**Hand-over after the customer visit: gas doner grill that slices its own meat**

The customer makes catering equipment and sells it through dealers. Kebab shops can't find cutters, so he wants a gas grill with a turning upright spit that also does the slicing.

What he needs:

- 150 machines a year. Works cost about €5,500.
- Spit load 150 kg. Stacks up to 540 mm across and 700 mm high.
- Ten burners that can be lit one by one, 30 kW together at most, on natural gas at 20 mbar. The shop's line ends in an R 1/2 joint. EN 203-1 applies.
- The heat must stay close to the meat as the stack shrinks.
- Slices from 1 to 8 mm, set by hand. One full-height cut every 12 seconds or faster.
- Cut meat stays at 65 °C or more, and dripping fat stays out of it.
- 230 V single phase, rated 1,050 W in all.
- It stands on a bench, in a bay 1,250 mm wide, 1,550 mm deep and 1,500 mm high. Everything stays inside that at every end of travel. Empty mass is 250 kg at most.
- Twelve hours a day in heat, steam and fat spray. It is wiped down, never hosed.
- Knife, guard, spit and trays come off daily for washing, with simple hand tools.
- After an emergency stop the knife is at rest within 2 seconds. Nothing may drop when the power fails.
- If the controls fail during service, the spit must go on turning so that staff can cut by hand.

Dealers' fitters do the repairs on site, so wearing parts should be ordinary stock items.

The customer's own shop cuts, bends and welds stainless sheet, with some turning and milling. There is no budget for moulds or press tools, and two fitters do all the final assembly.

# The design

## What the stack demands

A full spit weighs about 158 kg, or 1,550 N, on one small foot. The cut pushes sideways: I allow 30 N from the blade and 20 N from whatever senses the surface. A 700 mm stroke down and up is 1,400 mm; 200 mm/s does it in 7 s and leaves 5 s of the 12 for feeding and indexing. As it is eaten, the stack loses most of its radius, and knife and burners must both follow.

## Who moves toward whom

| Question | Option | Result |
|---|---|---|
| Feed | Spit moves to the knife | 158 kg of top-heavy meat shifts at each cut: rejected |
| | Feed unit rides on the lift | Rails, screw and motor add 6 kg to a 13 kg arm, above the tray and in the spray: rejected |
| | Whole column travels | About 60 kg moves, but the drive stays inside the base: chosen |
| Spit top | Free | 50 N at 700 mm bends the 12 mm square bar by 17 mm: rejected |
| | Held | 50 N at mid-span bends it by 1.8 mm: chosen |
| Ten burners | One row | At 148 mm pitch, 1,480 mm tall: rejected |
| | Two rows of five | 706 mm of glowing height: chosen |
| Finding the meat | Camera | A window to keep clean in fat spray, and more cost: rejected |
| | Hinged bar under the blade | One spring and one sealed angle sensor: chosen |

The column stands left of the base, and its foot reaches in through a slot. That 12 x 108 mm foot carries an estimated 570 N, 109 mm outside the sled: 62 N m / 2,592 mm³ = 24 MPa in bending. A brush covers the slot, which leaves 30 mm for a finger at both ends of travel.

## Three axes and a knife

Open-loop steppers serve the cost aim. Home switches set the zero, and the drivers detect a stall.

- **Feed, 300 mm.** The 16 x 10 ball screw needs 600 N x 10 mm / (2π x 0.9) = 1.1 N m for its rated force; the motor holds 3 N m. Accelerating 60 kg at 1 m/s² takes only 60 N. Two 20 mm rails stand 160 mm apart.
- **Lift, 800 mm.** A 24-tooth, 5 mm pitch pulley has a radius of 19.1 mm. Behind the 3:1 belt stage, 400 N takes 2.5 N m of the motor's 4.5. The arm weighs an estimated 128 N. A 12 N m power-off brake on the pulley shaft holds 628 N, so it still holds if the stage belt breaks. The arm's overhang of about 0.5 m puts some 385 N on each of four 15 mm guide blocks; its reach to the right adds a side load.
- **Spit.** Bringing a full stack to 6 rpm in 0.3 s takes 5.5 kg m² x 2.1 rad/s² = 11.5 N m. The 30:1 worm drive is rated 25 and peaks at 36; its gearbox takes 45.
- **Knife.** A 140 mm disc at 3,000 rpm leans back 12 degrees, clear of the cut face. Its 0.4 N m gives 5.7 N at the rim.

## Finding the surface and setting the slice

The bar's spring gives 9 N mm a degree. Upright, 30 degrees wound, it presses with 270 / 21 = 13 N; at the far stop, with 21 N. The bar hangs in a fork whose noses stand 17 mm ahead of it. On a straight 540 mm stack the left nose clears the meat by 8 mm.

A thumb screw of 1 mm pitch shifts the whole knife unit from 0.5 to 10 mm ahead of the bar. Two guide rods stop it at the thin end.

## A spit that lifts off

The foot stands on a centre ball, and two drive balls at 12 mm radius turn it. Its pockets bear 25 degrees above the balls' middles, so a full spit resists 1,550 N x cot 25° x 12 mm = 40 N m before it climbs. A light one could climb sooner, so the upper socket leaves it only 0.5 mm. A quarter turn of a key lowers the balls and frees the spit.

## Keeping the fire close

The burners form a V. With the bank right back, their plaques are 156 mm from a 540 mm stack. Slid 200 mm forward, they are 178 mm from a 150 mm core. The bank also tilts 10 degrees on an M8 jack screw. It runs on a 20 mm rod at the right and on rollers at the left; 250 N in the middle of the rod bends it by 0.8 mm.

At 30 kW for ten, I take a stock 2.66 kW burner. Each has a safety tap and a thermocouple, as flame-failure protection requires.

## Fat one way, meat the other

The deck falls 2.5 degrees toward the tray. A slot across it drops the deck's fat into a gutter, which leads to a pan under the base. The slices land in a tray over a water bath with a 650 W heater. The front of a full stack overhangs that tray and drips into it; a slotted false floor lets this fat drain from the slices. A loose plate over the tray's rear must lead it back to the gutter, and give way to shorter ones as the stack shrinks, since the spit's foot keeps it from sliding back; their clearance has to be worked out.

## What the shop makes

At 150 a year without tooling, most pieces are laser-cut sheet, many of them folded. Shapes therefore keep to straight bends and open corners that can be welded.

| Pieces | Material | Process |
|---|---|---|
| Panels, trays, arm, burner cabinet | stainless 304, mostly 1 to 3 mm | laser, bend, TIG |
| Post, strut, crossbar, stubs | stainless 304 tube | sawn, welded |
| Chassis 10 mm, sled 12 mm | mild steel S235 | laser, guide seats milled 1 mm deep, zinc |
| Column spine 100 x 60 x 6 | mild steel S235 tube | seats milled after welding, zinc |
| Screw and motor uprights | aluminium 6061-T6 | cut, bore and foot milled together |
| Spit housing, knife spindle housing | aluminium 6061-T6 | turned |
| Spit shaft, hub, knife spindle | stainless 304 | turned |
| Blade, 2 mm | stainless 420 | laser, hardened, ground |
| Bushes and tilt nut of the burner bank | phosphor bronze | turned |
| Gas pipes | copper | bent |

Rails, ball screw, belts, bearings, motors, burners, taps and switches are bought, and so are the bronze bushes of the spit's upper socket, 12 x 14 x 15 mm, and of the knife unit, 8 x 10 x 6 mm. The latter leave the guide rods only 0.08 mm of play, so their seats are reamed in line after welding.

## Cables, stopping and standby

Cables leave a box behind the column, round one cable chain along the feed and a second in the column, then through the hollow strut and arm. The stop button cuts the drives, closes the lift brake and lays the knife motor on two resistors. A selector switches from the drives to a separate 230 V motor on the spit motor's rear shaft.

Hands reach into the tray under the descending blade: a front screen must stop knife and drives through the safety relay when opened, and needs room in the bay. The model below has none of the changes I ask for, and all of them hold up its release.

## Assembly and service

Spit drive, column, control box, knife unit and burner bank are built on the bench and then fitted, which suits two fitters. The guard comes off with two thumb screws, the bar with a pull knob, and the blade with a 17 mm spanner while a 6 mm pin holds it. For the spit, a thumb screw frees the upper socket.

## Against the brief

| Target | Verdict |
|---|---|
| 150 kg, 540 x 700 mm | Size met for a full stack: the knife edge travels from 368 to 1,168 mm above the bench; the 3 mm meat plates are to be tested at 150 kg |
| Bay 1,250 x 1,550 x 1,500 mm | Met: 1,122 x 1,365 x 1,340, head out and bank tilted back, and 1,190 wide with the fat pan drawn out; missed with the meat tray drawn out, at about 1,630 mm deep: may it cross the bay's front? |
| 250 kg | Met: 218 kg |
| Ten burners, 30 kW, R 1/2 | Met: 10 x 2.66 = 26.6 kW, with a tap for each burner and an inlet threaded R 1/2 |
| EN 203-1 | To be tested |
| Heat follows the stack | Met: 156 to 178 mm |
| Slices 1 to 8 mm | Range met; evenness to be tested |
| Cut every 12 s | About 9 s by arithmetic; to be tested in meat; full height missed once the stack is narrower than its plate, unless the plates come out in turn |
| Meat at 65 °C, free of fat | 65 °C to be tested; free of fat missed, as the front of a full stack drips into the tray |
| 1,050 W | Not shown: the heater's 650 W leaves just 400 W for the robot, and drive peaks reach about 580 W; the mean draw over full cuts has to be measured |
| Heat, steam and fat spray, 12 h a day | To be tested |
| Daily washing | Met with hand tools |
| Knife at rest in 2 s | To be tested; 0.5 s expected |
| Nothing drops | Met: the brake holds nearly five times the arm's weight |
| Spit turns if the controls fail | Met for board and drives; missed if the 24 V supply or safety relay fails: the standby motor must be fed ahead of the contactor, through a no-volt switch that the stop button trips; room for that switch, and a third contact and a mains lead for the button, whose two contacts serve the safety relay, have to be worked out |
| Stock wearing parts | Met for bearings, belts, seals and the bushes of spit and knife unit; missed for the blade and for the burner bank's bushes and tilt nut, which are our own: stock bushes would leave the bank too little play on its bent rod, so a thinner rod and other pivots have to be worked out, and can dealers keep our blade on the shelf? |
| €5,500 | Not costed; open-loop steppers, bought burners and untooled sheet serve it, but parts and shop hours must be added up before release |

Weak spots: the feed ends 75 mm from the axis, so a 150 mm core, 8% of a full stack, is cut by hand: can the kebab shops do that? Once the stack is narrower than its 368 mm plate, the bar and the splash shield, which reach below the knife edge, would meet that plate. The shield reaches 99 mm below the edge and the plates end 386 mm above the bench, so the controller then ends the cut at 490 mm, and some 110 mm are left to be cut by hand before the next round, as the bar would catch on their ledge. To keep it full-height, the slotted plates must come out in turn, largest first, which is to be tested under load. Staff enter each one on the touchscreen, which lifts the limit until the stack is narrower than the next. The fat pan holds 5.4 litres and may need emptying three times for a full spit. Forgotten, it spills hot fat, so it must drain through a hole in the bench into a lidded can that holds 4 x 5.4 = 21.6 litres: may the bench be cut, and the can stand below it, outside the bay? The knife's rim force is small and must be proved on cold, dense meat.

design.py (build123d, millimetres) builds the pieces and their assembly, and ends with product, the parts list, where each made piece names the folder of its shop programs. Its other words: bodies: what moves as one, the first standing still; joins: how the copies of a body hold; joints: a tree, each at 0 in the pose drawn; stops: copies that meet at the end of a range; couples: gears, screws, belts and cables; followers: pushed along until they touch; springs: their two ends; cables: drawn only; order: each copy with the way it comes from, and how far; show: about six seconds of the product at work; bends: pressed aside as the other moves; carries: the load of its use; yearly: how many are made in a year; spec: the ratings, loads, sizes and flows of such a product; turn: leaves its place by turning; drives: what moves each axis; tools: tool points with their payload; unit: two parts of one bought reducer or screw. Part 1 of 6:

FILE: design.py
"""Robotic gas doner grill with ten burners, for 150 kg of meat."""

import itertools
import math

from build123d import *


X, Y, Z = Vector(1, 0, 0), Vector(0, 1, 0), Vector(0, 0, 1)


def facing(way, xs, ys, zs):
    """Places on a grid, each with its z along way: the seats of screws, and the mouths of holes."""
    rows = [v if isinstance(v, (list, tuple, range)) else [v] for v in (xs, ys, zs)]
    return [Plane(p, Y if abs(way.X) > 0.9 else X, way).location for p in itertools.product(*rows)]


def pair(half, middle=0):
    return (middle - half, middle + half)


def square(place, across, along=None, z=0):
    """Four places round a place, on the corners of a rectangle."""
    return [place * Pos(u, v, z) for u in pair(across / 2) for v in pair((along or across) / 2)]


def circle(place, d, count, first=45, z=0):
    return [place * Rot(0, 0, first + 360 * k / count) * Pos(d / 2, 0, z) for k in range(count)]


def point(place, x=0, y=0, z=0):
    return (place * Pos(x, y, z)).position


def heading(place, way=Z):
    return point(place, *way) - point(place)


def mitred(points, across, start=None, end=None):
    """The sticks of a welded tube through points: place, length and the normals of both cuts."""
    points = [Vector(p) for p in points]
    ways = [(b - a).normalized() for a, b in zip(points, points[1:])]
    cuts = [start or ways[0], *(a + b for a, b in zip(ways, ways[1:])), end or ways[-1]]
    return [(Plane(a, across, way).location, (b - a).length, *ends) for a, b, way, *ends in zip(points, points[1:], ways, cuts, cuts[1:])]


HERE = Location()
FLIP = Rot(180, 0, 0)
PITCH = {3: 0.5, 4: 0.7, 5: 0.8, 6: 1, 8: 1.25, 10: 1.5, 12: 1.75}
CLEAR = {3: 3.4, 4: 4.5, 5: 5.5, 6: 6.6, 8: 9, 10: 11, 12: 13}
CLINCH = {4: 5.4, 5: 6.4}  # holes for self-clinching nuts, of the hardened kind that stainless sheet needs
SEAT = 0.02  # a bearing's seat is so much under size (N7)
REAM = 0.2  # a welded sleeve is bored so much under size, and reamed after welding
SKIM, SKIM_CORNER = 1, 9  # depth and corner radius of the milled seats of the guides
SEAM = 0.2  # gap at a folded corner: each is TIG welded tight and dressed, but drawn open
EDGE_BREAK = 0.2  # on the cut edges of outer panels that are too large for the tumbler
NEMA23, NEMA23_PILOT, NEMA34 = 47.14, 38.1, 69.6  # hole squares and pilot of NEMA 23 and NEMA 34 flanges

# Base. The spit stands on the origin.
BASE_HALF, BASE_FRONT, BASE_BACK, BASE_FLOOR, BASE_WALL = 295, -100, 680, 52, 2
RIM_FRONT, RIM_BACK, FRONT_WALL_TOP, BACK_WALL_TOP = 212, 246, 197, 258
CHASSIS_UNDER, CHASSIS_TOP = BASE_FLOOR + BASE_WALL, 64
FEET = facing(Z, pair(255), (-78, 612), 0)
DECK = Pos(0, -116, 199) * Rot(2.5, 0, 0)  # falls toward the tray
DECK_HALF, DECK_LENGTH, DECK_RIM, RIB_LENGTH = 290, 676, 13, 660
DECK_HOLE, DECK_HOLE_D, COLLAR_BORE, COLLAR_TOP = Pos(0, 116.3, 0), 48, 55, 214.5
GUTTER_HALF, GUTTER_YS, GUTTER_DEPTH, DRAIN_X = 286, (28, 81), 22, 120
GUTTER = [(-GUTTER_HALF, -3.5), (DRAIN_X - 15, -GUTTER_DEPTH), (DRAIN_X + 15, -GUTTER_DEPTH), (GUTTER_HALF, -3.5)]
SPOUT = Pos(DRAIN_X, GUTTER_YS[1] - 10, -GUTTER_DEPTH)
RIBS = [DECK * p for p in facing(Y, pair(128), 6, 6)]
TOP_SCREWS = [p for s in (-1, 1) for p in facing(X * s, s * BASE_HALF, (110, 380, 640), -13)]
TOP_FRONT, TOP_BACK, POST_NOTCH = 19, 793, (-240, 719)
DRAIN = Pos(DRAIN_X, -44, 46)
PAN_X, PAN_Y, PAN_HALF, PAN_FLOOR, PAN_TOP = 0, 155, 210, 10, 43  # 5.4 litres
RUNNERS = [Pos(PAN_X, PAN_Y, 0) * Rot(0, 0, a) for a in (0, 180)]
SELECTOR, START_BUTTON, MAIN_SWITCH = facing(X, BASE_HALF + 1, (5, 60), 150) + facing(X, BASE_HALF, 170, 150)
KEYPAD, HATCH = facing(X, BASE_HALF, 280, 120) + facing(X, BASE_HALF, 438, 160)
HATCH_SCREWS = [HATCH * Pos(u, 0, 1) for u in pair(50)]
WALL_SCREWS = facing(X, BASE_HALF, 650, (85, 165))

# Water bath and meat tray
BATH_FRONT, BATH_LOW, BATH_KNEE = -430, 116, (-185, 166)
BATH_SCREWS = facing(-Y, pair(280), BASE_FRONT - 1.5, (158, 182))  # above the water
BATH_DRAIN, BATH_EARTH = facing(-Z, 215, -135, BASE_FLOOR) + facing(-Z, -114, -405, BASE_FLOOR)
DRAIN_THREAD, DRAIN_PITCH, DRAIN_BOSS = 16.66, 1.337, 10  # G 3/8 to ISO 228
COCK, COCK_PLUG = BATH_DRAIN * Pos(0, 0, DRAIN_BOSS), Pos(34, 0, 13)
WARMER_HALF, WARMER_BACK, WARMER_FLOOR, WARMER_Y = 129, -330, 21, -380
WARMER_STUDS = facing(Z, (-78, 0, 78), WARMER_Y, BASE_FLOOR)
WARMER_LAMP = facing(X, WARMER_HALF, WARMER_Y - 20, 42)[0]
WARMER_BUSH = facing(Y, -110, WARMER_BACK, 34)[0]
TRAY = Pos(0, -108, 198) * Rot(3, 0, 0)
TRAY_OUT = TRAY * Rot(77, 0, 0)  # it is drawn forward and a little upward
TRAY_HALF, TRAY_LENGTH, TRAY_DEPTH, TRAY_LIP = 311, 382, 60, 11
TRAY_MOUTH, TRAY_SOLE = (288, -364), (272, -304)  # half width and front edge, at the rim and at the floor
STRAINER_DEPTH, TRAY_RAIL_LENGTH = 34, 360
TRAY_RAILS = [TRAY * p for p in facing(-Y, pair(BASE_HALF + 6), 0, -7)]

# Spit drive
BRIDGE_UNDER, BRIDGE_TOP, HOUSING_TOP = 132, 140, 188
PILLARS = facing(Z, (-66, 88), pair(40), BRIDGE_TOP)
HOUSING_SCREWS = circle(Pos(0, 0, BRIDGE_TOP + 10), 75, 4)
WORM = facing(-Y, 40, 70, 95)[0]
STANDBY = WORM * Pos(0, 0, -126)
STANDBY_SCREWS = circle(STANDBY, 48, 4, z=12)
LOWER_BEARING_Z, THRUST_BEARING_Z, SPIT_SEAL_Z, SPIT_KEY_Z = 144, 162, 180, 95
SPIT_KEY, LIFT_KEY = (18, 6, 3.5, 40), (15, 5, 3, 16)  # shaft, width, depth and length, DIN 6885
HUB_D, HUB_Z, HUB_PIN_Z, HUB_STEP, HUB_TOP, COVER_TOP, PLUG_FACE, CAM_Z = 44, 190, 200, 219, 237, 238.2, 238.5, 225.5
HUB_RELIEF = 0.2  # under the cover's lid: the cover seats on the hub's shoulder alone, which shuts the seam against fat
BALL_RADIUS, BALL_DROP, CAM_D, CAM_HALF, CAM_KEY, CAM_SOCKET = 12, 3.3, 11.85, 16.9, 2.5, 3
BALL_POCKET, BALL_LIP, CENTRE_SEAT = 10.1, 1.3, (8.2, 2.2)  # depths count from the middle of the ball
CAM = facing(-Y, 0, 0, CAM_Z)[0]
DRIVE_BALLS = facing(Z, 0, pair(BALL_RADIUS), CAM_Z + CAM_D / 2 + 5)
CENTRE_BALL = Pos(0, 0, HUB_TOP + 0.5)
DETENT = facing(X, -CAM_D / 2 - 0.75, 0, CAM_Z)[0]
COVER_SCREWS = [facing(X * s, s * HUB_D / 2, 0, CAM_Z + 6)[0] for s in (-1, 1)]

# Spit and its upper holder
SPIT_BAR, SPIT_TURN, FOOT_D, FOOT_Z, PLUG_TOP, PLATE_Z, TIP_Z, TIP_LENGTH = 12, Rot(0, 0, -18), 52, 231, 255, 377, 1190, 42
PLATE_DS, PLATE_T = (368, 275, 170), 3
POST_X, POST_Y, POST, POST_TOP, POST_NOSE = -267, 629, 50, 1275, -28
POST_FRONT = POST_Y - POST / 2
POST_STICKS = mitred([(POST_X, POST_Y, CHASSIS_TOP + 8), (POST_X, POST_Y, 1128), (POST_X, 300, POST_TOP - POST / 2), (POST_X, POST_NOSE, POST_TOP - POST / 2)], X)
POST_SCREWS = facing(Z, (-276, -226), 585, CHASSIS_TOP + 8) + facing(Z, -226, 648, CHASSIS_TOP + 8)
HOLDER_TOP = POST_TOP + 13
HOLDER_NUTS = facing(Z, pair(17, POST_X), pair(13), HOLDER_TOP)
SLEEVE_Z, SOCKET_Z, SOCKET_BORE = 1250, 1205, 18
SOCKET_SCREW = facing(X, 19, 0, 1264)[0]

FEED_TRAVEL, FEED_X, FEED_Z, FEED_LEAD = 300, -182, 132, 10
FEED_RAIL_XS, FEED_RAIL_Y, FEED_RAIL_LENGTH, RAIL_PITCH = pair(80, FEED_X), 10, 520, 60
FEED_BED = CHASSIS_TOP - SKIM
FEED_RAILS = facing(Z, FEED_RAIL_XS, FEED_RAIL_Y, FEED_BED)
FEED_RAIL_HOLES = facing(Z, 0, range(20, FEED_RAIL_LENGTH, RAIL_PITCH), 9)
FEED_BLOCKS = facing(Z, FEED_RAIL_XS, (60, 160), FEED_BED)
FEED_BLOCK_HOLES = square(HERE, 32, 36, 30)  # HGH20CA
SLED_UNDER, SLED_TOP, SLED_FRONT, SLED_NOTCH, SLED_BACK = 92, 104, 20, 160, 200
SLED_SEATS = [(FEED_X + a, FEED_X + b, SLED_FRONT - 20, SLED_BACK + 20) for a, b in ((-110, -58), (57.5, 110))]  # the left blocks lie against the edge
FEED_BLOCK_SCREWS = [b * h * Pos(0, 0, SLED_TOP - SLED_UNDER - SKIM) for b in FEED_BLOCKS for h in FEED_BLOCK_HOLES]
UPRIGHT, EAR = 12, 14  # thickness of the uprights, and height of their ears
FREE_END, FEED_NUT = facing(-Y, FEED_X, (-12, 70), FEED_Z)
FIXED_END = facing(Y, FEED_X, 492, FEED_Z)[0]
FEED_MOTOR = facing(-Y, FEED_X, 552, FEED_Z)[0]
FREE_END_HOLES, FIXED_END_HOLES, NUT_HOLES = circle(HERE, 42, 4, z=7), circle(HERE, 44, 4, z=10), circle(HERE, 38, 4, z=10)
EAR_HALF, NUT_EAR_HALF = 38, 29.5
FRONT_UPRIGHT = (point(FREE_END, z=-UPRIGHT / 2), FEED_BED, 34.04)  # middle of the bore, level of the foot, and bore
REAR_UPRIGHT = (point(FIXED_END, z=-UPRIGHT / 2), FEED_BED, 36.04)
MOTOR_UPRIGHT = (point(FEED_MOTOR, z=UPRIGHT / 2), FEED_BED, NEMA23_PILOT + 0.04)
STANDBY_UPRIGHT = (point(STANDBY, z=UPRIGHT / 2), CHASSIS_TOP, 20.2)
NUT_PLATE = (point(FEED_NUT, z=-UPRIGHT / 2), SLED_TOP, 28.3)
FEED_UPRIGHTS = [FRONT_UPRIGHT, REAR_UPRIGHT, MOTOR_UPRIGHT]
UPRIGHT_SCREWS = [p for c, foot, _ in FEED_UPRIGHTS + [STANDBY_UPRIGHT] for p in facing(Z, pair(EAR_HALF, c.X), c.Y, foot + EAR)]
DOWEL_D, DOWEL_SLIP = 5, 5.03  # the dowels are tight in the chassis; the uprights are reamed over size, which takes up the scatter of their distance
UPRIGHT_DOWELS = [p for c, foot, _ in FEED_UPRIGHTS for p in facing(-Z, pair(22, c.X), c.Y, foot)]
CHASSIS_SEATS = [(x - 10, x + 11, FEED_RAIL_Y - 10, FEED_RAIL_Y + FEED_RAIL_LENGTH + 10) for x in FEED_RAIL_XS]  # each rail lies against the left edge
CHASSIS_SEATS += [(*pair(55, c.X), *pair(10, c.Y)) for c, _, _ in FEED_UPRIGHTS]
NUT_PLATE_SCREWS = facing(Z, pair(NUT_EAR_HALF, FEED_X), point(FEED_NUT, z=-6).Y, SLED_TOP + EAR)
FEED_BUFFERS = facing(Y, FEED_X - 14, SLED_FRONT - 20, SLED_TOP - 6) + facing(-Y, FEED_X - 14, SLED_NOTCH + FEED_TRAVEL + 20, SLED_TOP - 6)
FEED_SWITCH, SWITCH_SHELF = facing(-Z, FEED_X + 32, SLED_FRONT + 8, SLED_TOP + 1)[0], 7  # the sled passes under it, 8 mm before the buffer
SWITCH_BRACKET_SCREWS = facing(Y, FEED_X + 24, 2, pair(7, FEED_Z))
TONGUE_FRONT, TONGUE_TOP, SLOT_TOP, FINGER_GAP = 92, 116, 132, 30
SLOT_ENDS = (TONGUE_FRONT - FINGER_GAP, SLED_BACK + FEED_TRAVEL + FINGER_GAP)
BRUSH_SCREWS = facing(-X, -BASE_HALF - 1.5, (86, 226, 366, 506), SLOT_TOP + 15)
CABLE_CLIP = Pos(-284, 184, TONGUE_TOP) * Rot(0, 0, 90)
CLIP_HOLE, CLIP_PITCH, CLIP_Z = Pos(-19, 0, 4), 8, 8
CHAIN_W, CHAIN_H, CHAIN_END = 25, 16, 20  # section of both cable chains, and length of their end links
CHAIN_HOLES = facing(Z, pair(5.5), 0, 2)
FEED_CHAIN_X, FEED_CHAIN_R = -55, 55
FEED_CHAIN = facing(X, FEED_CHAIN_X, 145, CHASSIS_TOP + CHAIN_H / 2 + FEED_CHAIN_R)[0]  # middle of its bend
FEED_CHAIN_ENDS = facing(Z, FEED_CHAIN_X, 310, CHASSIS_TOP) + facing(Z, FEED_CHAIN_X, 160, CHASSIS_TOP + 2 * FEED_CHAIN_R)
CABLE_POST_SCREWS = facing(Z, (-116, -100), FEED_CHAIN_ENDS[1].position.Y, SLED_TOP + 4)
CHASSIS_EARTH = Pos(-180, 662, CHASSIS_TOP + 1)
TONGUE_SCREWS = facing(Z, (-270, -234), 108, TONGUE_TOP) + facing(Z, -262, 160, TONGUE_TOP) + facing(Z, -232, 160, TONGUE_TOP)

# Column, about its own middle plane
COLUMN_X = -396
COLUMN = Pos(COLUMN_X, 0, 0)
COLUMN_HALF, COLUMN_FRONT, COLUMN_BACK, COLUMN_FOOT, COLUMN_TOP, SHELL = 67, -20, 270, 8, 1170, 1.5
STRIP_HALF, SLOT_OUT, FACE_HALF = 16.5, 33, 49
SLOT_LIPS = [Pos(0, 5, 0) * Rot(0, 0, a) for a in (180, 0)]
SOLE_Z, CAP_Z = 42, COLUMN_TOP - 5  # middles of the two end plates
SHELL_SCREWS = [p for s in (-1, 1) for p in facing(X * s, s * COLUMN_HALF, (30, 240), (SOLE_Z, CAP_Z))]
STRIP_SCREWS = facing(-Y, pair(22), 0, (SOLE_Z, CAP_Z))
CAP_SCREWS = facing(Z, pair(55), (80, 160), COLUMN_TOP)
LIFT_FAN = facing(X, SHELL - COLUMN_HALF, 215, 960)[0]

LIFT_DOWN, LIFT_UP = 780, 20
SPINE_WALL, SPINE_HALF, SPINE_FRONT, SPINE_BACK, SPINE_FOOT, SPINE_TOP = 6, 50, 98.5, 158.5, SOLE_Z + 5, 1052
LIFT_BED = SPINE_FRONT + SKIM
SPINE_SEATS = [(a, b, 90, SPINE_TOP + 20) for a, b in ((-58, -25), (25.5, 58))]  # the right rail lies against the edge
LIFT_RAIL_XS, LIFT_RAIL_LENGTH = pair(33), 948
LIFT_RAILS = facing(-Y, LIFT_RAIL_XS, LIFT_BED, SPINE_TOP - LIFT_RAIL_LENGTH)
LIFT_RAIL_HOLES = facing(Z, 0, range(24, LIFT_RAIL_LENGTH, RAIL_PITCH), 9.7)
LIFT_BLOCKS = facing(-Y, LIFT_RAIL_XS, LIFT_BED, (916, 999))
LIFT_BLOCK_HOLES = square(HERE, 26, 26, 28)  # HGH15CA
CARRIAGE_FRONT, CARRIAGE_BED, CARRIAGE_BACK, CARRIAGE_FOOT, CARRIAGE_TOP = 62, 71.5, 72, 885, 1030
CARRIAGE_SEATS = [(a, b, CARRIAGE_FOOT - 20, CARRIAGE_TOP + 20) for a, b in ((-64, -15.5), (16, 64))]
NECK_FOOT, NECK_TOP = 908, 1007  # the cheeks, where they pass through the column's slots
LIFT_BLOCK_SCREWS = [b * h * Pos(0, 0, CARRIAGE_BED - CARRIAGE_FRONT) for b in LIFT_BLOCKS for h in LIFT_BLOCK_HOLES]
LIFT_BUFFERS = facing(Z, pair(55), 67, CARRIAGE_TOP) + facing(-Z, pair(55), 67, CARRIAGE_FOOT)
BELT_Y, SHAFT_Z, IDLER_Z, STAGE_X, STAGE_CENTRES, BELT_BACK = 74.5, 1108, 74, 36, 146.5, 2
PULLEY, PINION, WHEEL = (24, 37), (20, 30.7), (60, 94.4)  # teeth and outside diameter, HTD 5M
LIFT_SHAFT, IDLER = facing(X, 0, BELT_Y, (SHAFT_Z, IDLER_Z))
LIFT_MOTOR = LIFT_SHAFT * Pos(STAGE_CENTRES, 0, 18)
LIFT_MOTOR_SCREWS = square(LIFT_MOTOR, NEMA34, z=42)
LIFT_KEYS = (-39, 0, STAGE_X)
SHAFT_ROOM = 1  # behind the left bearing, which is pressed on to suit the width of the spine as rolled
SET_SCREW = facing(-X, -13.5, 0, 0)[0]
BRAKE = LIFT_SHAFT * Pos(0, 0, -SPINE_HALF)
BRAKE_HOLES = circle(FLIP, 85, 3, 0)
HEAD_PLATE_SCREWS = [p for s in (-1, 1) for p in facing(X * s, s * (SPINE_HALF + 10), (117, 143), (992, 1038))]
IDLER_LUG_SCREWS = [p for s in (-1, 1) for p in facing(X * s, s * (SPINE_HALF + 6), (BELT_Y, 117, 143), IDLER_Z)]
CLAMP = facing(-Y, 0, CARRIAGE_FRONT, 957.5)[0]
CLAMP_HOLES = square(HERE, 30, 32, 6)
LIFT_SWITCH = facing(-Y, 20, LIFT_BED - 3.3, 1028)[0]  # the steel body of the upper block covers it 10 mm before the buffer
JUNCTION = facing(Y, -24, SPINE_BACK, 860)[0]
JUNCTION_HOLES = facing(Z, 0, pair(31), 3)
CABLE_ARMS = facing(Z, 0, 0, (560, 300))
CABLE_ARM_X, CABLE_ARM_HOLES = 61, facing(X, SPINE_HALF + 3, (128, 143), 0)
RISER_Y, LIFT_CHAIN_Y, LIFT_CHAIN_R = 49, 26, 48  # the arm's cables rise behind the chain, which hangs before the carriage
LIFT_CHAIN = Plane((CABLE_ARM_X - CHAIN_H / 2 - LIFT_CHAIN_R, LIFT_CHAIN_Y, 535), Z, -Y).location  # middle of its bend
LIFT_CHAIN_ENDS = facing(-X, CABLE_ARM_X, LIFT_CHAIN_Y, CABLE_ARMS[0].position.Z) + facing(-X, CABLE_ARM_X - 2 * LIFT_CHAIN_R, LIFT_CHAIN_Y, CLAMP.position.Z)

# Arm
ARM_FRONT, ARM_BACK, ARM_LEFT, ARM_STEP, ARM_RIGHT = -455, -395, -452, -321, -175
ARM_TOP, ARM_UNDER, ARM_HEEL, ARM_SOLE = 1173, 1133, 1104, 3
ARM_Y = (ARM_FRONT + ARM_BACK) / 2
STRUT_SLOPE, STRUT_RUN, STRUT_Z = 22.5, 310, 1129
STRUT = mitred([(COLUMN_X, ARM_BACK + STRUT_RUN, STRUT_Z - STRUT_RUN * math.tan(math.radians(STRUT_SLOPE))), (COLUMN_X, ARM_BACK, STRUT_Z)], X, end=-Y)[0]
BRACKET = [(-28, 906), (-145, 985), (-100, 1035), (-28, 1040)]
FLANGE_LEFT, FLANGE_RIGHT, FLANGE_TOP = -427, -335, 1157
ARM_SCREWS = facing(-Z, (-408, -350), (-442, -416), ARM_HEEL)
FAN_BOX_LEFT, FAN_BOX_FRONT, FAN_BOX_BACK, FAN_BOX_TOP = -540, -480, -385, 1189
ARM_FAN = facing(-X, ARM_LEFT - 4, ARM_Y, 1141)[0]
FAN_HOLES = square(HERE, 50)
FAN_BOX_SCREW = facing(-Z, -440, ARM_Y - 12, ARM_HEEL - 1.5)[0]

# Head
BEAM_FRONT, BEAM, BEAM_TOP, BOX_UNDER, SADDLE_UNDER, SADDLE_HALF = -475, 40, 1179, 1131, 1135, 47
SENSOR_WALL_X, SIDE_PLATE_X, HEAD_NOSE = -114, 120, -361  # the fork straddles a 600 mm cone with 6 degrees of taper
SENSOR_BOX = [(SENSOR_WALL_X - 4, BEAM_FRONT), (SENSOR_WALL_X - 4, HEAD_NOSE), (ARM_RIGHT, HEAD_NOSE), (ARM_RIGHT, ARM_FRONT - 3), (-140, BEAM_FRONT)]
LEFT_STUB, RIGHT_STUB = facing(X, (SENSOR_WALL_X, SADDLE_HALF), BEAM_FRONT + BEAM / 2, BEAM_TOP - BEAM / 2)
AIR_WINDOW = 32  # at both ends of the left stub, which leads the fan's air and the cable to the knife motor
PIVOT_Y, PIVOT_Z, FOLLOWER_SWING, STOP_RADIUS = -378, 1148, 20, 21
SENSOR = facing(-X, SENSOR_WALL_X, PIVOT_Y, PIVOT_Z)[0]
RELEASE = facing(X, SIDE_PLATE_X, PIVOT_Y, PIVOT_Z)[0]
FOLLOWER = SENSOR * Rot(0, 0, -FOLLOWER_SWING) * SENSOR.inverse()  # its spring leans the bar toward the meat, on the stop pin
STOP_PIN = SENSOR * Pos(-STOP_RADIUS, 0, -6.5)  # the shaft's flats enter the bar first, so that the bar winds the spring up as it is refitted
EAR_GAP, RELEASE_PULL, RELEASE_SPRING, SPRING_LEG = 5, 9, 22, 9.5
SLEEVE_END, KNOB_SEAT, RELEASE_THREAD = 34, 40, (32, 50)
RELEASE_BORE, RELEASE_GUIDE = 10, 25  # diameter and depth of the reamed part of the sleeve, where the pin slides
EAR_SLOT, EAR_PLAY = (6, 8), 0.04  # broached for the flats of the sensor's shaft

# Knife unit: origin in the middle of the blade's meat face, z toward the motor
BLADE_D, BLADE_T, BLADE_LAND, BLADE_BEVEL, KNIFE_TILT = 140, 2, 0.1, 11, 12
SLICE, THINNEST, THICKEST = 3, 0.5, 10
KNIFE = Pos(0, PIVOT_Y + SLICE, PIVOT_Z) * Rot(90 + KNIFE_TILT, 0, 0) * Pos(0, BLADE_D / 2, 0)
BLADE_SEAT, BLADE_FLATS = 16, 13
BLADE_STOCK = 0.25  # ground off each face after hardening, so that the edge runs true
BLADE_LOCKS, LOCK_D = facing(Z, 0, pair(30), 0), 6.2  # a 6 mm pin through blade and back plate holds the blade while its screw is turned
BLADE_THREAD, SPINDLE_THREAD, SPINDLE_PITCH, THICKNESS_THREAD = (2, 11), (49, 55), 0.75, (-33, -8)
GUARD_HALF, BACK_PLATE_W, HOOD_HALF, HOOD_TOP, HOOD_CHAMFER, HOOD_SKIRT, HOOD_END = 73, 14, 49, 43, 19, -14, 196.5
FRAME_WS, KNIFE_BEARING_WS, BULKHEAD_WS, KNIFE_MOTOR_W = (16, 80), (16, 40), (50, 168), 88
KNIFE_MOTOR = Pos(0, 0, KNIFE_MOTOR_W) * FLIP
KNIFE_COUPLING, COUPLING_SCREWS = Pos(0, 0, SPINDLE_THREAD[1]), facing(Y, 6.5, 2, (3.5, 18.5))
NOSE_SCREWS = square(Pos(0, 0, BACK_PLATE_W) * FLIP, NEMA23)
GUIDE_RODS = facing(Z, pair(34), -27, 0)
GUIDE_ROD_END = 182.8  # the rods stop on the saddle's rear wall at the thinnest slice, which keeps the blade off the follower
HOOD_SCREWS = [p for s in (-1, 1) for p in facing(X * s, s * HOOD_HALF, 4, [w + 4 for w in FRAME_WS])]
GUARD_SCREWS = [facing(X * s, s * GUARD_HALF, 47, 25)[0] for s in (-1, 1)]
GUARD_PINS = [facing(X * s, s * (GUARD_HALF + 3), -15, 25)[0] for s in (-1, 1)]
THICKNESS_SCREW, THICKNESS_SPRING = Pos(0, 4, HOOD_END + 1.5), HOOD_END - BULKHEAD_WS[1] - 6

# Burner guides and carriage
BANK_TRAVEL, BANK_TILT = 200, 10
ROD_X, ROD_Z, ROD_D, ROD_FRONT, ROD_BACK, ROD_BLOCK, ROD_HEAD = 321, 293, 20, -50, 570, 15, 17
SLIDER_FRONT, SLIDER_BACK = 450, 568
ROD_BLOCKS = [Pos(0, y, 0) for y in (ROD_FRONT, ROD_BACK)]
ROD_WEB_HOLES = facing(-X, ROD_X - ROD_HEAD - 3, ROD_BLOCK / 2, 258)
ROD_BLOCK_HOLES = facing(-X, BASE_HALF, ROD_BLOCK / 2, (150, 168))
WALL_BRACKET_HOLES = facing(Z, 270, (-6, 31, 70), CHASSIS_TOP + 5)
ROD_SET_SCREW = facing(X, ROD_X + ROD_D / 2 + 6, ROD_BLOCK / 2, ROD_Z)[0]
SLIDER_TOP, SLIDER_UNDER, SLIDER_SIDES = 335, 274, (303, 351)
SLIDER_SCREWS = facing(Z, 336, (SLIDER_FRONT + 15, SLIDER_FRONT + 60, SLIDER_BACK - 15), SLIDER_TOP + 5)
SLIDER_CLAMP = facing(-Z, ROD_X, SLIDER_FRONT + 60, ROD_Z - ROD_D / 2 - 10)[0]
SLIDER_BUSHES = facing(Y, ROD_X, SLIDER_FRONT, ROD_Z) + facing(-Y, ROD_X, SLIDER_BACK, ROD_Z)
CHANNEL_X, CHANNEL_Z, CHANNEL_HALF, ROLLER_D = POST_X + POST / 2 + 8, 295, 16.6, 26
LEFT_CHEEK_X, RIGHT_CHEEK_X = -207, 307  # the left faces of both
ROLLERS = facing(-X, LEFT_CHEEK_X, (470, 635), CHANNEL_Z - CHANNEL_HALF + 3 + ROLLER_D / 2)
CHANNEL_STOP = ROLLERS[0].position.Y - BANK_TRAVEL - ROLLER_D / 2
CROSSBAR = facing(X, LEFT_CHEEK_X + 5, 663, 360)[0]  # above the right cheek's bend
TILT_Y, TILT_Z, TILT_RADIUS = 615, 370, 100

# Burner bank
BANK_FRONT, BANK_BACK, BANK_FLOOR, BANK_TOP, BANK_LEFT, BANK_RIGHT = 376, 640, 347, 1096, -240, 290
VEE_IN, VEE_OUT, VEE_Y, CREASE_Y = 25, 206, 490, 590
BANK_FACE = [(BANK_LEFT, BANK_FRONT), (-VEE_OUT, BANK_FRONT), (-VEE_IN, VEE_Y), (VEE_IN, VEE_Y), (VEE_OUT, BANK_FRONT), (BANK_RIGHT, BANK_FRONT)]
LEFT_SIDE = [(BANK_LEFT, BANK_FRONT + 2), (BANK_LEFT, 440), (LEFT_CHEEK_X + 6, 570), (LEFT_CHEEK_X + 6, BANK_BACK)]
RIGHT_SIDE = [(BANK_RIGHT, BANK_FRONT + 2), (RIGHT_CHEEK_X, CREASE_Y), (RIGHT_CHEEK_X, BANK_BACK)]
VEE_ANGLE = math.degrees(math.atan2(VEE_Y - BANK_FRONT, VEE_OUT - VEE_IN))
ROWS, BURNER_PITCH, BURNER_Z = 5, 148, 426
BURNERS = [Pos(s * (VEE_IN + VEE_OUT) / 2, (VEE_Y + BANK_FRONT) / 2, BURNER_Z + k * BURNER_PITCH) * Rot(0, 0, -s * VEE_ANGLE) * Rot(90, 0, 0) for s in (1, -1) for k in range(ROWS)]
BURNER_HOLES, PROBE = facing(Z, pair(93), 0, 1.5), Pos(-93, -30, 1.5)
PLAQUE_W, PLAQUE_H, PLAQUE_Y, VENTURI = 154, 114, -9, 85
WIRE, WIRE_BEND, WIRE_RUNS, WIRE_PITCH, WIRE_HALF, WIRE_Z = 2.5, 4, 9, 14, 90, 14
WIRE_FEET = [Pos(s * WIRE_HALF, PLAQUE_Y + s * WIRE_PITCH * (WIRE_RUNS - 1) / 2, 7) for s in (-1, 1)]
JETS = [b * Pos(0, 0, -VENTURI) for b in BURNERS]
ORIFICE, THROAT, AIR_PORT = 1.2, 20, 16  # for 2.66 kW of natural gas at 20 mbar, with all of its air
JET_SCREW = facing(Y, 0, 12.95, 7 - VENTURI)[0]
TAP_PANEL = Pos(*RIGHT_SIDE[0]) * Rot(0, 0, -math.degrees(math.atan2(RIGHT_CHEEK_X - BANK_RIGHT, CREASE_Y - BANK_FRONT - 2))) * Pos(0, 113, 0)
TAP_PITCH, TAP_Z, TAP_OFFSET, MANIFOLD_X, MANIFOLD, MANIFOLD_ENDS = 104, 558, 55, -28, 25, (405, 1060)
TAPS = [facing(X, MANIFOLD_X, s * TAP_OFFSET, TAP_Z + (k + (s + 1) / 4) * TAP_PITCH)[0] * Rot(0, 0, 90 + 90 * s) for s in (-1, 1) for k in range(ROWS)]
TAP_BOSS = 10  # tapped M10 x 1
TAP_REACH = TAP_OFFSET - MANIFOLD / 2 - TAP_BOSS
TAP_NECK, TAP_PUSH, KNOB_SKIRT, STEM_TOP = 24, 4, 34, 48  # a knob stands 6 mm off the panel, and is pushed in to light its burner
TAP_BOSSES = [p * Pos(TAP_REACH + TAP_BOSS, 0, 0) * Rot(0, -90, 0) for p in TAPS]
MANIFOLD_SCREWS = facing(X, 0, 0, (500, 1045))
GAS_INLET = facing(Y, MANIFOLD_X, MANIFOLD / 2, 425)[0]
INLET_HOLE = facing(Y, point(TAP_PANEL * GAS_INLET, z=135).X, BANK_BACK + 1, GAS_INLET.position.Z)[0]
GAS_THREAD = (20.96, 1.814, 149, 165)  # R 1/2 to ISO 7-1: diameter, pitch, from and to
HANDLE = facing(X, 0, -45, 420)[0]
HANDLE_HOLES = facing(-Z, 0, pair(43), 0)
PIPE_D, PIPE_BEND = 6, 15
PIVOTS = facing(-X, LEFT_CHEEK_X + 6, TILT_Y, TILT_Z) + facing(X, RIGHT_CHEEK_X, TILT_Y, TILT_Z)
TILT_REACH, TILT_TIP = 133, 4  # the bank stands on the round tip of a screw, so far before its pivots
TILT_SCREW = Pos(342, TILT_Y - TILT_REACH, BANK_FLOOR)
TILT_NUT = TILT_SCREW * Pos(0, 0, SLIDER_TOP - BANK_FLOOR)
TILT_RISE = TILT_REACH * math.tan(math.radians(BANK_TILT)) - (TILT_Z - BANK_FLOOR + TILT_TIP) * (1 / math.cos(math.radians(BANK_TILT)) - 1)
TILT_LUG = (TILT_SCREW.position.Y - 4, TILT_SCREW.position.Y + 6, BANK_FLOOR, BANK_FLOOR + 15)
TILT_CLAMP = facing(X, RIGHT_CHEEK_X, TILT_Y, TILT_Z + TILT_RADIUS)[0]
BACK_SCREWS = facing(Y, (LEFT_CHEEK_X + 17, RIGHT_CHEEK_X - 10.5), BANK_BACK + 1, (395, 720, 1050))
LEFT_WING, RIGHT_WING = Pos(-222, 364, 0), Pos(232, 364, 0)
WING = [(-8, -5), (26, -5), (54, -62), (67, -130), (67, -168)]
WING_FOOT, WING_TOP, WING_BAR_TOP, WING_OPEN, WING_SHUT = 452, 1106, 1143, -35, 135
WING_HEEL = BANK_FLOOR + 2  # a wing hangs on its thumb screw, with room below for the welded cabinet's scatter and for heat

# Control box, behind the column
BOX_X, BOX_HALF, BOX_BACK, BOX_FOOT, BOX_TOP, BOX_HOOD_TOP = -383, 88, 690, 60, 908, 966
LUG_ZS = (414, 756)
LUG_BOLTS = facing(-Y, -331, POST_FRONT - 6, pair(26))
GEAR_Y = POST_FRONT + 12  # face of the mounting plate
BOARD_W, BOARD_H, BOARD_SPACER, SUPPLY_Z = 140, 100, 45, 485  # the board stands off over the drive supply
BOARD = facing(Y, BOX_X, GEAR_Y + BOARD_SPACER, SUPPLY_Z)[0]
BOARD_HOLES = square(HERE, BOARD_W - 10, BOARD_H - 10)
BOARD_PLUGS = {  # place and turn of each connector
    "J1": (-62, -30, 90), "J2": (45, 42, 0), "J3": (15, 42, 0), "J4": (-15, 42, 0), "J5": (-45, 42, 0), "J6": (-63, -7, 90), "J7": (-63, 13, 90), "J8": (3, -43, 0),
    "J9": (-45, 27, 0), "J10": (-15, 27, 0), "J11": (15, 27, 0), "J12": (45, 27, 0),
}
DRIVERS = [p * Rot(0, 0, 90) for p in facing(Y, BOX_X + 18, GEAR_Y, (845, 760, 675))] + facing(Y, BOX_X - 58, GEAR_Y, 690)
DRIVER_HOLES = facing(Z, 0, pair(54), 3)
RESISTORS, RESISTOR_HOLES = facing(Y, BOX_X + 61, GEAR_Y, (485, 570)), facing(Z, 0, pair(19), 3)
SUPPLY = facing(Y, BOX_X, GEAR_Y, SUPPLY_Z)[0]
SUPPLY_HOLES = facing(Z, 0, pair(113), 3)
DIN_RAILS = facing(Y, BOX_X, GEAR_Y, (300, 185))  # EN 60715, 35 mm
DIN_HOLES = facing(Z, pair(60), 0, 1)
DOOR_SCREWS = [p for s in (-1, 1) for p in facing(X * s, BOX_X + s * BOX_HALF, BOX_BACK - 12, (365, 770))]
BOX_HOOD_SCREWS = [facing(X * s, BOX_X + s * (BOX_HALF + 1.5), 661, BOX_TOP - 14)[0] for s in (-1, 1)]
BOX_FAN = Pos(BOX_X, 648, BOX_TOP)
MAINS_GLAND = facing(-Z, BOX_X - 30, 652, BOX_FOOT)[0]
EARTH_SCREW = facing(Y, BOX_X + 66, GEAR_Y + 1, 140)[0]
CABLE_PORT, PORT_W, PORT_H = facing(X, -BASE_HALF + 5, 664, 130)[0], 16, 104

# Touchscreen: origin in the middle of the lower front edge of its box
SCREEN = Pos(526, -440, 256) * Rot(0, 0, 36) * Rot(-14, 0, 0)
SCREEN_HALF, SCREEN_DEPTH, SCREEN_HEIGHT = 57, 76, 196
SCREEN_CHEEK = [(-6, 220), (SCREEN_DEPTH + 34, 212), (SCREEN_DEPTH + 48, 78, 4), (22, 58, 8), (10, 66, 8), (8, 150, 50)]
PANEL, STOP_BUTTON = facing(-Y, 0, 0, (124, 30))
STRAP_SCREWS = facing(-Z, 0, pair(45), -31.5)
SCREEN_SCREWS = facing(-Z, pair(30), SCREEN_DEPTH - 12, 0) + facing(X, SCREEN_HALF, SCREEN_DEPTH - 12, 35)
SCREEN_TUBE, SCREEN_ARM_YAW, SCREEN_ARM_SLOPE, SCREEN_ARM_Z = 35, -25, 54, 73
SCREEN_ROOT = Pos(-2, SCREEN_DEPTH, 56)
SCREEN_ARM_TOP = point(SCREEN * SCREEN_ROOT)
SCREEN_ARM_WAY = heading(Rot(0, 0, SCREEN_ARM_YAW), X)
SCREEN_ELBOW = SCREEN_ARM_TOP - (SCREEN_ARM_WAY / math.tan(math.radians(SCREEN_ARM_SLOPE)) + Z) * (SCREEN_ARM_TOP.Z - SCREEN_ARM_Z)
SCREEN_ARM_FOOT = SCREEN_ELBOW - SCREEN_ARM_WAY * ((SCREEN_ELBOW.X - BASE_HALF - 8) / SCREEN_ARM_WAY.X)
SCREEN_STICKS = mitred([SCREEN_ARM_FOOT, SCREEN_ELBOW, SCREEN_ARM_TOP], Z.cross(SCREEN_ARM_WAY), X, heading(SCREEN, -Y))
SCREEN_ARM_HOLE = facing(X, SCREEN_TUBE / 2, 0, 5)[0]
SCREEN_BAR_SCREWS = facing(-X, BASE_HALF - BASE_WALL - 5, (-55, 20), 89)
SCREEN_CABLE_HOLE = facing(X, BASE_HALF, -76, 110)[0]


# ---------------------------------------------------------------- features

CUT = Mode.SUBTRACT


def lay(axis, level, outline):
    """An outline as points in space: square to the axis, at that level, its two numbers in the order x, y, z."""
    return [Vector(*p[: "xyz".index(axis)], level, *p["xyz".index(axis) : 2]) for p in outline]


def oblong(u0, u1, v0, v1, r=0):
    return [(u0, v0, r), (u1, v0, r), (u1, v1, r), (u0, v1, r)]


def both_sides(half, middle=0):
    """A symmetric outline from its right half."""
    return [(middle + u, *rest) for u, *rest in half] + [(middle - u, *rest) for u, *rest in reversed(half)]


def plate(axis, start, end, outline, mode=Mode.ADD, place=HERE):
    """Extrudes an outline along an axis. A third number rounds that corner."""
    corners = lay(axis, start, outline)
    face = Face(Wire.make_polygon(corners))
    for corner, given in zip(corners, outline):
        if len(given) > 2 and given[2]:
            face = face.fillet_2d(given[2], [face.vertices().sort_by_distance(corner)[0]])
    extrude(place * face, end - start, dir=heading(place, {"x": X, "y": Y, "z": Z}[axis]), mode=mode)


def slab(width, height, start, end, r=0, mode=Mode.ADD, place=HERE):
    plate("z", start, end, oblong(*pair(width / 2), *pair(height / 2), r), mode, place)


def boss(places, d, start, end, mode=Mode.ADD):
    with Locations(*[p * Pos(0, 0, (start + end) / 2) for p in (places if isinstance(places, list) else [places])]):
        Cylinder(d / 2, abs(end - start), mode=mode)


def drill(places, d, depth, above=0):
    boss(places, d, above, -depth, CUT)


def tap(places, d, depth, under=0):
    blind(places, (d, depth), (d - PITCH[d], depth + 3 * PITCH[d]), under=under)


def blind(places, *steps, under=0):
    """Holes of steps (diameter, depth) that end in a drill's point. Their mouths lie so far under the places."""
    wall = [(d / 2, -z) for (d, end), start in zip(steps, [0] + [step[1] for step in steps]) for z in (start, end)]
    section = Face(Wire.make_polygon(lay("y", 0, [(0, 0), *wall, (0, wall[-1][1] - 0.6 * wall[-1][0])])))
    with Locations(*[p * Pos(0, 0, -under) for p in (places if isinstance(places, list) else [places])]):
        add(Solid.revolve(section, 360, Axis.Z), mode=CUT)


def sides(corners):
    return list(zip(corners, corners[1:] + corners[:1]))


def spun(outline, mode=Mode.ADD):
    """Revolves an outline of radii and heights about z."""
    revolve(Face(Wire.make_polygon(lay("y", 0, outline))), Axis.Z, mode=mode)


def turned(start, *steps, bore=(), edge=0.5):
    """A stepped round piece from start upward. Steps and bore: (diameter, up to). Outer edges are chamfered."""

    def stairs(rows):
        return [Vector(d / 2, z) for (d, top), foot in zip(rows, [start] + [row[1] for row in rows]) for z in (foot, top)]

    inside = stairs(bore or [(0, steps[-1][1])])
    corners, outline = stairs(steps) + inside[::-1], []
    sharp = [p for p in inside[1:-1] if p.X < 8]
    for before, corner, after in zip(corners[-1:] + corners, corners, corners[1:] + corners[:1]):
        a, b = corner - before, after - corner
        if edge and corner.X and corner not in sharp and a.cross(b).Z > 0 and min(a.length, b.length) > 2.4 * edge:
            outline += [corner - a.normalized() * edge, corner + b.normalized() * edge]
        else:
            outline.append(corner)
    spun([(p.X, p.Y) for p in outline])


def keyway(d, width, depth, length, z):
    """A keyseat to DIN 6885 on the +x side of a shaft."""
    with BuildSketch(Plane.YZ.offset(d / 2 - depth)) as seat:
        with Locations((0, z)):
            SlotOverall(length, width, rotation=90)
    extrude(seat.sketch, depth + 1, mode=CUT)


def hexagon(flats, start, end, mode=Mode.ADD):
    with BuildSketch(Plane.XY.offset(start)) as outline:
        RegularPolygon(flats / 2, 6, major_radius=False)
    extrude(outline.sketch, end - start, mode=mode)


def arc_slot(place, radius, middle, swing, width, depth):
    """A curved slot about a place, through which a pin swings."""
    with BuildSketch(Plane(place)) as slot:
        SlotArc(Edge.make_circle(radius, start_angle=middle - swing, end_angle=middle + swing), width)
    extrude(slot.sketch, depth, both=True, mode=CUT)


def box_tube(width, height, wall, start, end, place=HERE):
    slab(width, height, start, end, 1.5 * wall, place=place)
    slab(width - 2 * wall, height - 2 * wall, start, end, 0.5 * wall, CUT, place)


def skim(axis, start, end, seats):
    for seat in seats:
        plate(axis, start, end, oblong(*seat, SKIM_CORNER), CUT)


def stick(size, wall, run):
    """A square tube along z, with the cuts of one of mitred()'s sticks."""
    place, length, start, end = run
    box_tube(size, size, wall, -2 * size, length + 2 * size)
    split(bisect_by=Plane((0, 0, 0), z_dir=heading(place.inverse(), start)), keep=Keep.TOP)
    split(bisect_by=Plane((0, 0, length), z_dir=heading(place.inverse(), end)), keep=Keep.BOTTOM)


def bent(points, radius, d, bore=0):
    """Wire or pipe through points, with one bend radius."""
    with BuildLine() as path:
        FilletPolyline(*points, radius=radius)
    with BuildSketch(Plane(points[0], z_dir=points[1] - points[0])) as section:
        Circle(d / 2)
        if bore:
            Circle(bore / 2, mode=CUT)
    sweep(section.sketch, path.wire())


def lip(a, b, way, inset=0, taper=0):
    """A flange that stands on the edge from a to b."""
    a, b = Vector(a), Vector(b)
    along = (b - a).normalized()
    return [a + along * inset, b - along * inset, b - along * (inset + taper) + way, a + along * (inset + taper) + way]


def pan(floor, way, inset, walls=(0, 1, 2, 3)):
    """A face with a flange on each of the sides named."""
    return [floor, *(lip(*sides(floor)[k], way, inset) for k in walls)]


def folded(axis, start, end, path):
    """The faces of a section that is folded along one axis."""
    near, far = lay(axis, start, path), lay(axis, end, path)
    return [[near[k], near[k + 1], far[k + 1], far[k]] for k in range(len(path) - 1)]


def sheet(t, side, *faces):
    """Sheet metal on faces that are drawn to their mould lines. The metal lies on that side of the first face,
    and each later face is bent from the earlier one that it meets, at an inside radius of one thickness."""

    def normal(face):
        return sum((a.cross(b) for a, b in sides(face)), Vector()).normalized()

    def common(a, b, c, d):
        along = (b - a).normalized()
        low, high = sorted(((c - a).dot(along), (d - a).dot(along)))
        return max(low, 0), min(high, (b - a).length)

    def meeting(j):
        for i, face in enumerate(faces[:j]):
            for (m, (a, b)), (n, (c, d)) in itertools.product(enumerate(sides(face)), enumerate(sides(faces[j]))):
                along, (low, high) = (b - a).normalized(), common(a, b, c, d)
                if high - low > 1 and all((p - a).cross(along).length < 0.001 for p in (c, d)):
                    return i, m, n, along, (d - c).dot(along) > 0

    faces = [[Vector(p) for p in face] for face in faces]
    if normal(faces[0]).dot(side) < 0:
        faces[0].reverse()
    setbacks, bends, flats = [[0] * len(face) for face in faces], [], []
    for j in range(1, len(faces)):
        if meeting(j)[-1]:
            faces[j].reverse()
        i, m, n, along, _ = meeting(j)
        angle = math.atan2(normal(faces[j]).cross(normal(faces[i])).dot(along), normal(faces[j]).dot(normal(faces[i])))
        setbacks[i][m] = setbacks[j][n] = (2 * t if angle > 0 else t) * math.tan(abs(angle) / 2)
        bends.append((i, m, j, n, along, angle))
    for face, back in zip(faces, setbacks):
        ways = [(b - a).normalized() for a, b in sides(face)]
        flats.append([p + (ways[k] * back[k - 1] - ways[k - 1] * back[k]) / ways[k - 1].cross(ways[k]).dot(normal(face)) for k, p in enumerate(face)])
    solids = [Solid.extrude(Face(Wire.make_polygon(flat)), normal(face) * t) for flat, face in zip(flats, faces)]
    for i, m, j, n, along, angle in bends:
        up, (a, b) = normal(faces[i]) * t, sides(flats[i])[m]
        p, q = (a + along * s for s in common(a, b, *sides(flats[j])[n]))
        axis = Axis(p + up * 2, -along) if angle > 0 else Axis(p - up, along)
        solids.append(Solid.revolve(Face(Wire.make_polygon([p, q, q + up, p + up])), abs(math.degrees(angle)), axis))
    add(solids)

def break_edges(panel, t, edge, seam=0):
    """Chamfers the cut edges of a sheet on both faces. Round holes stay square, and so do edges up to seam long that run into a folded corner."""
    rims = [face for face in panel.faces() if 2 * face.area / face.outer_wire().length < t]
    skin = [face for face in panel.faces() if face not in rims]
    corners = {v for face in skin if face.geom_type == GeomType.CYLINDER for v in face.vertices()}
    free = {e for face in rims if face.area > seam * t or corners.isdisjoint(face.vertices()) for e in face.edges().filter_by(GeomType.LINE)}
    if edge:
        chamfer([e for face in skin for e in face.edges() if e in free], edge)


def within(frame, places):
    return [frame.inverse() * p for p in places]


# ---------------------------------------------------------------- base

def make_base_tub(edge=EDGE_BREAK):
    floor = lay("z", BASE_FLOOR, oblong(*pair(BASE_HALF), BASE_FRONT, BASE_BACK))
    inset = BASE_WALL + SEAM
    wall = [(BASE_FRONT + inset, BASE_FLOOR), (BASE_BACK - inset, BASE_FLOOR), (BASE_BACK - inset, RIM_BACK), (BASE_FRONT + inset, RIM_FRONT)]
    with BuildPart() as tub:
        sheet(BASE_WALL, Z, floor, lay("x", -BASE_HALF, wall), lay("x", BASE_HALF, wall),
              lip(*floor[:2], Z * (FRONT_WALL_TOP - BASE_FLOOR), inset), lip(*floor[2:], Z * (BACK_WALL_TOP - BASE_FLOOR), inset))
        # the column's foot travels in this slot, and leaves room for a finger at both ends (ISO 13854)
        plate("x", -BASE_HALF, BASE_WALL - BASE_HALF, oblong(*SLOT_ENDS, SLED_TOP - 3, SLOT_TOP, 3), CUT)
        drill(BRUSH_SCREWS, CLINCH[4], 4)
        drill(facing(Z, 165, (100, 300), CHASSIS_UNDER), 7, BASE_WALL)  # what gets in weeps to the fat pan
        slab(PORT_W, PORT_H, -10, 0, 5, CUT, CABLE_PORT)
        boss(FEET, CLEAR[10], BASE_FLOOR, CHASSIS_UNDER, CUT)
        boss(DRAIN, 20.2, 0, 10, CUT)
        drill([DECK * p for p in TOP_SCREWS], CLEAR[4], 3)
        drill(BATH_SCREWS, CLINCH[5], 5)
        drill([b * h for b in ROD_BLOCKS for h in ROD_BLOCK_HOLES], CLEAR[6], 0, 3)
        drill(SCREEN_BAR_SCREWS, CLEAR[6], 8)
        drill([SELECTOR, START_BUTTON, MAIN_SWITCH], 22.3, 3)  # IEC 60947-5-1, 22 mm
        drill([KEYPAD, SCREEN_CABLE_HOLE], 11, 3)
        slab(84, 32, -3, 0, 4, CUT, HATCH)
        drill(HATCH_SCREWS, CLINCH[4], 4)
        drill(WALL_SCREWS, CLEAR[5], BASE_WALL)
        break_edges(tub, BASE_WALL, edge, seam=50)
    return tub.part


def make_chassis():
    with BuildPart() as chassis:
        plate("z", CHASSIS_UNDER, CHASSIS_TOP, oblong(*pair(BASE_HALF - 6), BASE_FRONT + 6, BASE_BACK - 6, 6))
        for window in (oblong(-53, 75, -53, 53, 6), oblong(106, 225, -66, 150, 15), oblong(-30, 225, 240, 400, 15), oblong(-30, 225, 440, 620, 15)):
            plate("z", CHASSIS_UNDER, CHASSIS_TOP, window, CUT)
        skim("z", FEED_BED, CHASSIS_TOP, CHASSIS_SEATS)
        boss(FEET, 10, CHASSIS_UNDER, CHASSIS_TOP, CUT)
        drill([r * h for r in FEED_RAILS for h in FEED_RAIL_HOLES], 5, 30)
        drill(UPRIGHT_SCREWS + [b * h for b in ROD_BLOCKS for h in WALL_BRACKET_HOLES], 6, 30)
        drill([FEED_CHAIN_ENDS[0] * h for h in CHAIN_HOLES] + [CHASSIS_EARTH], 4, 20)
        drill(UPRIGHT_DOWELS, DOWEL_D, 0, 10)
        drill(PILLARS + POST_SCREWS, 8, 100)
    return chassis.part


def make_base_top():
    half, (x, y) = BASE_HALF - BASE_WALL, POST_NOTCH
    top = lay("z", 0, [(-half, TOP_FRONT), (half, TOP_FRONT), (half, TOP_BACK), (x, TOP_BACK), (x, y), (-half, y)])
    with BuildPart() as cover:
        sheet(2, -Z, *pan(top, Z * -22, 3, (1, 5)))
        drill(DECK_HOLE, DECK_HOLE_D, 2)
        plate("z", -2, 0, oblong(*pair(GUTTER_HALF - 2), *GUTTER_YS, 3), CUT)  # over the fat gutter
        drill(TOP_SCREWS, CLINCH[4], 5)
    return cover.part


def make_fat_gutter():  # falls from both ends to the spout
    with BuildPart() as gutter:
        sheet(1.5, Z, *folded("y", *GUTTER_YS, GUTTER))
        boss(SPOUT, 13, 0, 2, CUT)
    return gutter.part


def make_gutter_side():
    with BuildPart() as side:
        plate("y", 0, 1.5, [(-GUTTER_HALF, -2), *((x, z - 3) for x, z in GUTTER), (GUTTER_HALF, -2)])
    return side.part


def make_corner_plate():  # closes the base behind the post
    with BuildPart() as corner:
        plate("z", -2, 0, oblong(POST_X - POST / 2, POST_NOTCH[0] - 0.5, 770.8, TOP_BACK))
    return corner.part


def make_port_hatch():
    with BuildPart() as hatch:
        slab(116, 48, 0, 1, 3)
        drill(within(HATCH, HATCH_SCREWS), CLEAR[4], 1)
    return hatch.part


def make_switch_plate(edge=EDGE_BREAK):
    """Its canopy keeps drips off the switches."""
    with BuildPart() as panel:
        sheet(1, X, *folded("y", -25, 135, [(BASE_HALF, 118), (BASE_HALF, 182), (BASE_HALF + 20, 179)]))
        drill([SELECTOR, START_BUTTON], 22.3, 1)
        break_edges(panel, 1, edge)
    return panel.part


def make_drain_tube():
    with BuildPart() as tube:
        turned(0, (20, 128), bore=[(17, 128)], edge=0)
    return tube.part


def make_drain_spout():
    with BuildPart() as spout:
        turned(-12, (15, 0), bore=[(13, 0)], edge=0)
    return spout.part


def make_drip_deck(edge=EDGE_BREAK):
    floor = lay("z", 0, oblong(*pair(DECK_HALF), 0, DECK_LENGTH))
    with BuildPart() as deck:
        sheet(1, Z, *pan(floor, Z * DECK_RIM, 1 + SEAM, (1, 2, 3)), lip(*floor[:2], Z * -30, 7, 10))
        boss(DECK_HOLE, DECK_HOLE_D, 0, 1, CUT)
        # the fat falls through this slot into the gutter before it reaches the meat tray, and the ribs bridge it
        plate("z", 0, 1, oblong(*pair(GUTTER_HALF - 3), GUTTER_YS[0] + 10, GUTTER_YS[0] + 16, 2), CUT)
        break_edges(deck, 1, edge, seam=50)
    return deck.part


def make_deck_rib():
    with BuildPart() as rib:
        box_tube(10, 10, 1, 0, RIB_LENGTH)
    return rib.part


def make_rib_cap():
    with BuildPart() as cap:
        slab(10, 10, -1.5, 0, 1.5)
    return cap.part


def make_deck_tab():
    with BuildPart() as tab:
        sheet(1.5, -X, *folded("y", -18, 18, [(DECK_HALF - 1, 3), (DECK_HALF - 1, 26), (DECK_HALF - 15, 26)]))
    return tab.part


def make_deck_collar():
    """Stands upright on the sloping deck, and holds the seal that runs on the hub."""
    with BuildPart() as collar:
        turned(HUB_PIN_Z, (COLLAR_BORE + 5, COLLAR_TOP), bore=[(COLLAR_BORE, COLLAR_TOP)], edge=0)
        split(bisect_by=Plane(DECK * Pos(0, 0, 1)))
    return collar.part


def make_pan_runner(edge=EDGE_BREAK):
    with BuildPart() as runner:
        sheet(1.5, -Z, *folded("x", *pair(PAN_HALF + 1), [(PAN_HALF + 30, BASE_FLOOR), (PAN_HALF + 15, BASE_FLOOR), (PAN_HALF + 15, PAN_TOP - 1), (PAN_HALF + 3, PAN_TOP - 1)]))
        break_edges(runner, 1.5, edge)
    return runner.part


def make_fat_pan(edge=EDGE_BREAK):
    faces = pan(lay("z", PAN_FLOOR, oblong(*pair(PAN_HALF), *pair(PAN_HALF))), Z * (PAN_TOP - 1 - PAN_FLOOR), 1 + SEAM)
    with BuildPart() as fat_pan:
        sheet(1, Z, *faces, lip(*faces[1][2:], Y * -12), lip(*faces[3][2:], Y * 12), lip(*faces[2][2:], X * 20, -16))
        break_edges(fat_pan, 1, edge, seam=50)
    return fat_pan.part


def make_water_bath(edge=EDGE_BREAK):
    floor = lay("z", BASE_FLOOR, oblong(*pair(BASE_HALF), BATH_FRONT, BASE_FRONT))
    inset = 1.5 + SEAM
    wall = [(BATH_FRONT + inset, BASE_FLOOR), (BASE_FRONT - inset, BASE_FLOOR), (BASE_FRONT - inset, 194), (BATH_KNEE[0], 189), BATH_KNEE, (BATH_FRONT + inset, BATH_LOW)]
    front, walls = lip(*floor[:2], Z * (BATH_LOW - BASE_FLOOR), inset), [lay("x", x, wall) for x in pair(BASE_HALF)]
    back = lay("y", BASE_FRONT, both_sides([(BASE_HALF - inset, BASE_FLOOR), (BASE_HALF - inset, 192), (264, 192), (248, 134)]))
    rise = X.cross(walls[0][4] - walls[0][5]).normalized() * 10
    with BuildPart() as bath:
        sheet(1.5, Z, floor, front, *walls, back, lip(*front[2:], Vector(0, -20, 10)),
              *(lip(side[4], side[5], X * out + rise, 4) for side, out in zip(walls, pair(20))))
        drill(BATH_SCREWS, CLEAR[5], 2)
        drill(BATH_DRAIN, 17, 2)
        break_edges(bath, 1.5, edge, seam=20)
    return bath.part


def make_drain_boss():
    with BuildPart() as socket:
        turned(0, (30, DRAIN_BOSS), bore=[(DRAIN_THREAD, DRAIN_BOSS)], edge=0)
    return socket.part


def make_warmer_cover(edge=EDGE_BREAK):
    with BuildPart() as cover:
        sheet(1, Z, *pan(lay("z", WARMER_FLOOR, oblong(*pair(WARMER_HALF), BATH_FRONT + 2, WARMER_BACK)), Z * (BASE_FLOOR - WARMER_FLOOR), 1 + SEAM))
        drill(WARMER_STUDS, CLEAR[5], 40)
        drill([WARMER_LAMP, WARMER_BUSH], 9, 2)
        break_edges(cover, 1, edge, seam=50)
    return cover.part


def make_tray_rail():
    with BuildPart() as rail:
        box_tube(12, 12, 1.5, 0, TRAY_RAIL_LENGTH)
    return rail.part


def make_meat_tray(edge=EDGE_BREAK):
    (half, front), (low_half, low_front) = TRAY_MOUTH, TRAY_SOLE
    floor = lay("z", -TRAY_DEPTH, oblong(*pair(low_half - 1), low_front, 0))
    wall = lip(*floor[:2], Vector(0, front - low_front, TRAY_DEPTH - 1), taper=low_half - half + 0.5)
    rim = lip(wall[3], wall[2], Y * (1 - TRAY_LENGTH - front), taper=half + 1 - TRAY_HALF)
    with BuildPart() as tray:
        sheet(1, Z, floor, wall, rim, lip(*rim[2:], Z * (1 - TRAY_LIP)), lip(*floor[2:], Z * 29, taper=-7.5))
        break_edges(tray, 1, edge, seam=100)
    return tray.part


def tray_side(hand, edge):
    (half, front), (low_half, low_front) = TRAY_MOUTH, TRAY_SOLE
    wall = [(hand * low_half, low_front, -TRAY_DEPTH), (hand * low_half, 0, -TRAY_DEPTH), (hand * half, 0, -1), (hand * half, front, -1)]
    rim = [*wall[2:], (hand * (TRAY_HALF - 1), 1 - TRAY_LENGTH, -1), (hand * (TRAY_HALF - 1), 0, -1)]
    with BuildPart() as side:
        sheet(1, Z, wall, rim, lip(*rim[2:], Z * (1 - TRAY_LIP)))
        break_edges(side, 1, edge, seam=100)
    return side.part


def make_left_tray_side(edge=EDGE_BREAK):
    return tray_side(-1, edge)


def make_right_tray_side(edge=EDGE_BREAK):
    return tray_side(1, edge)
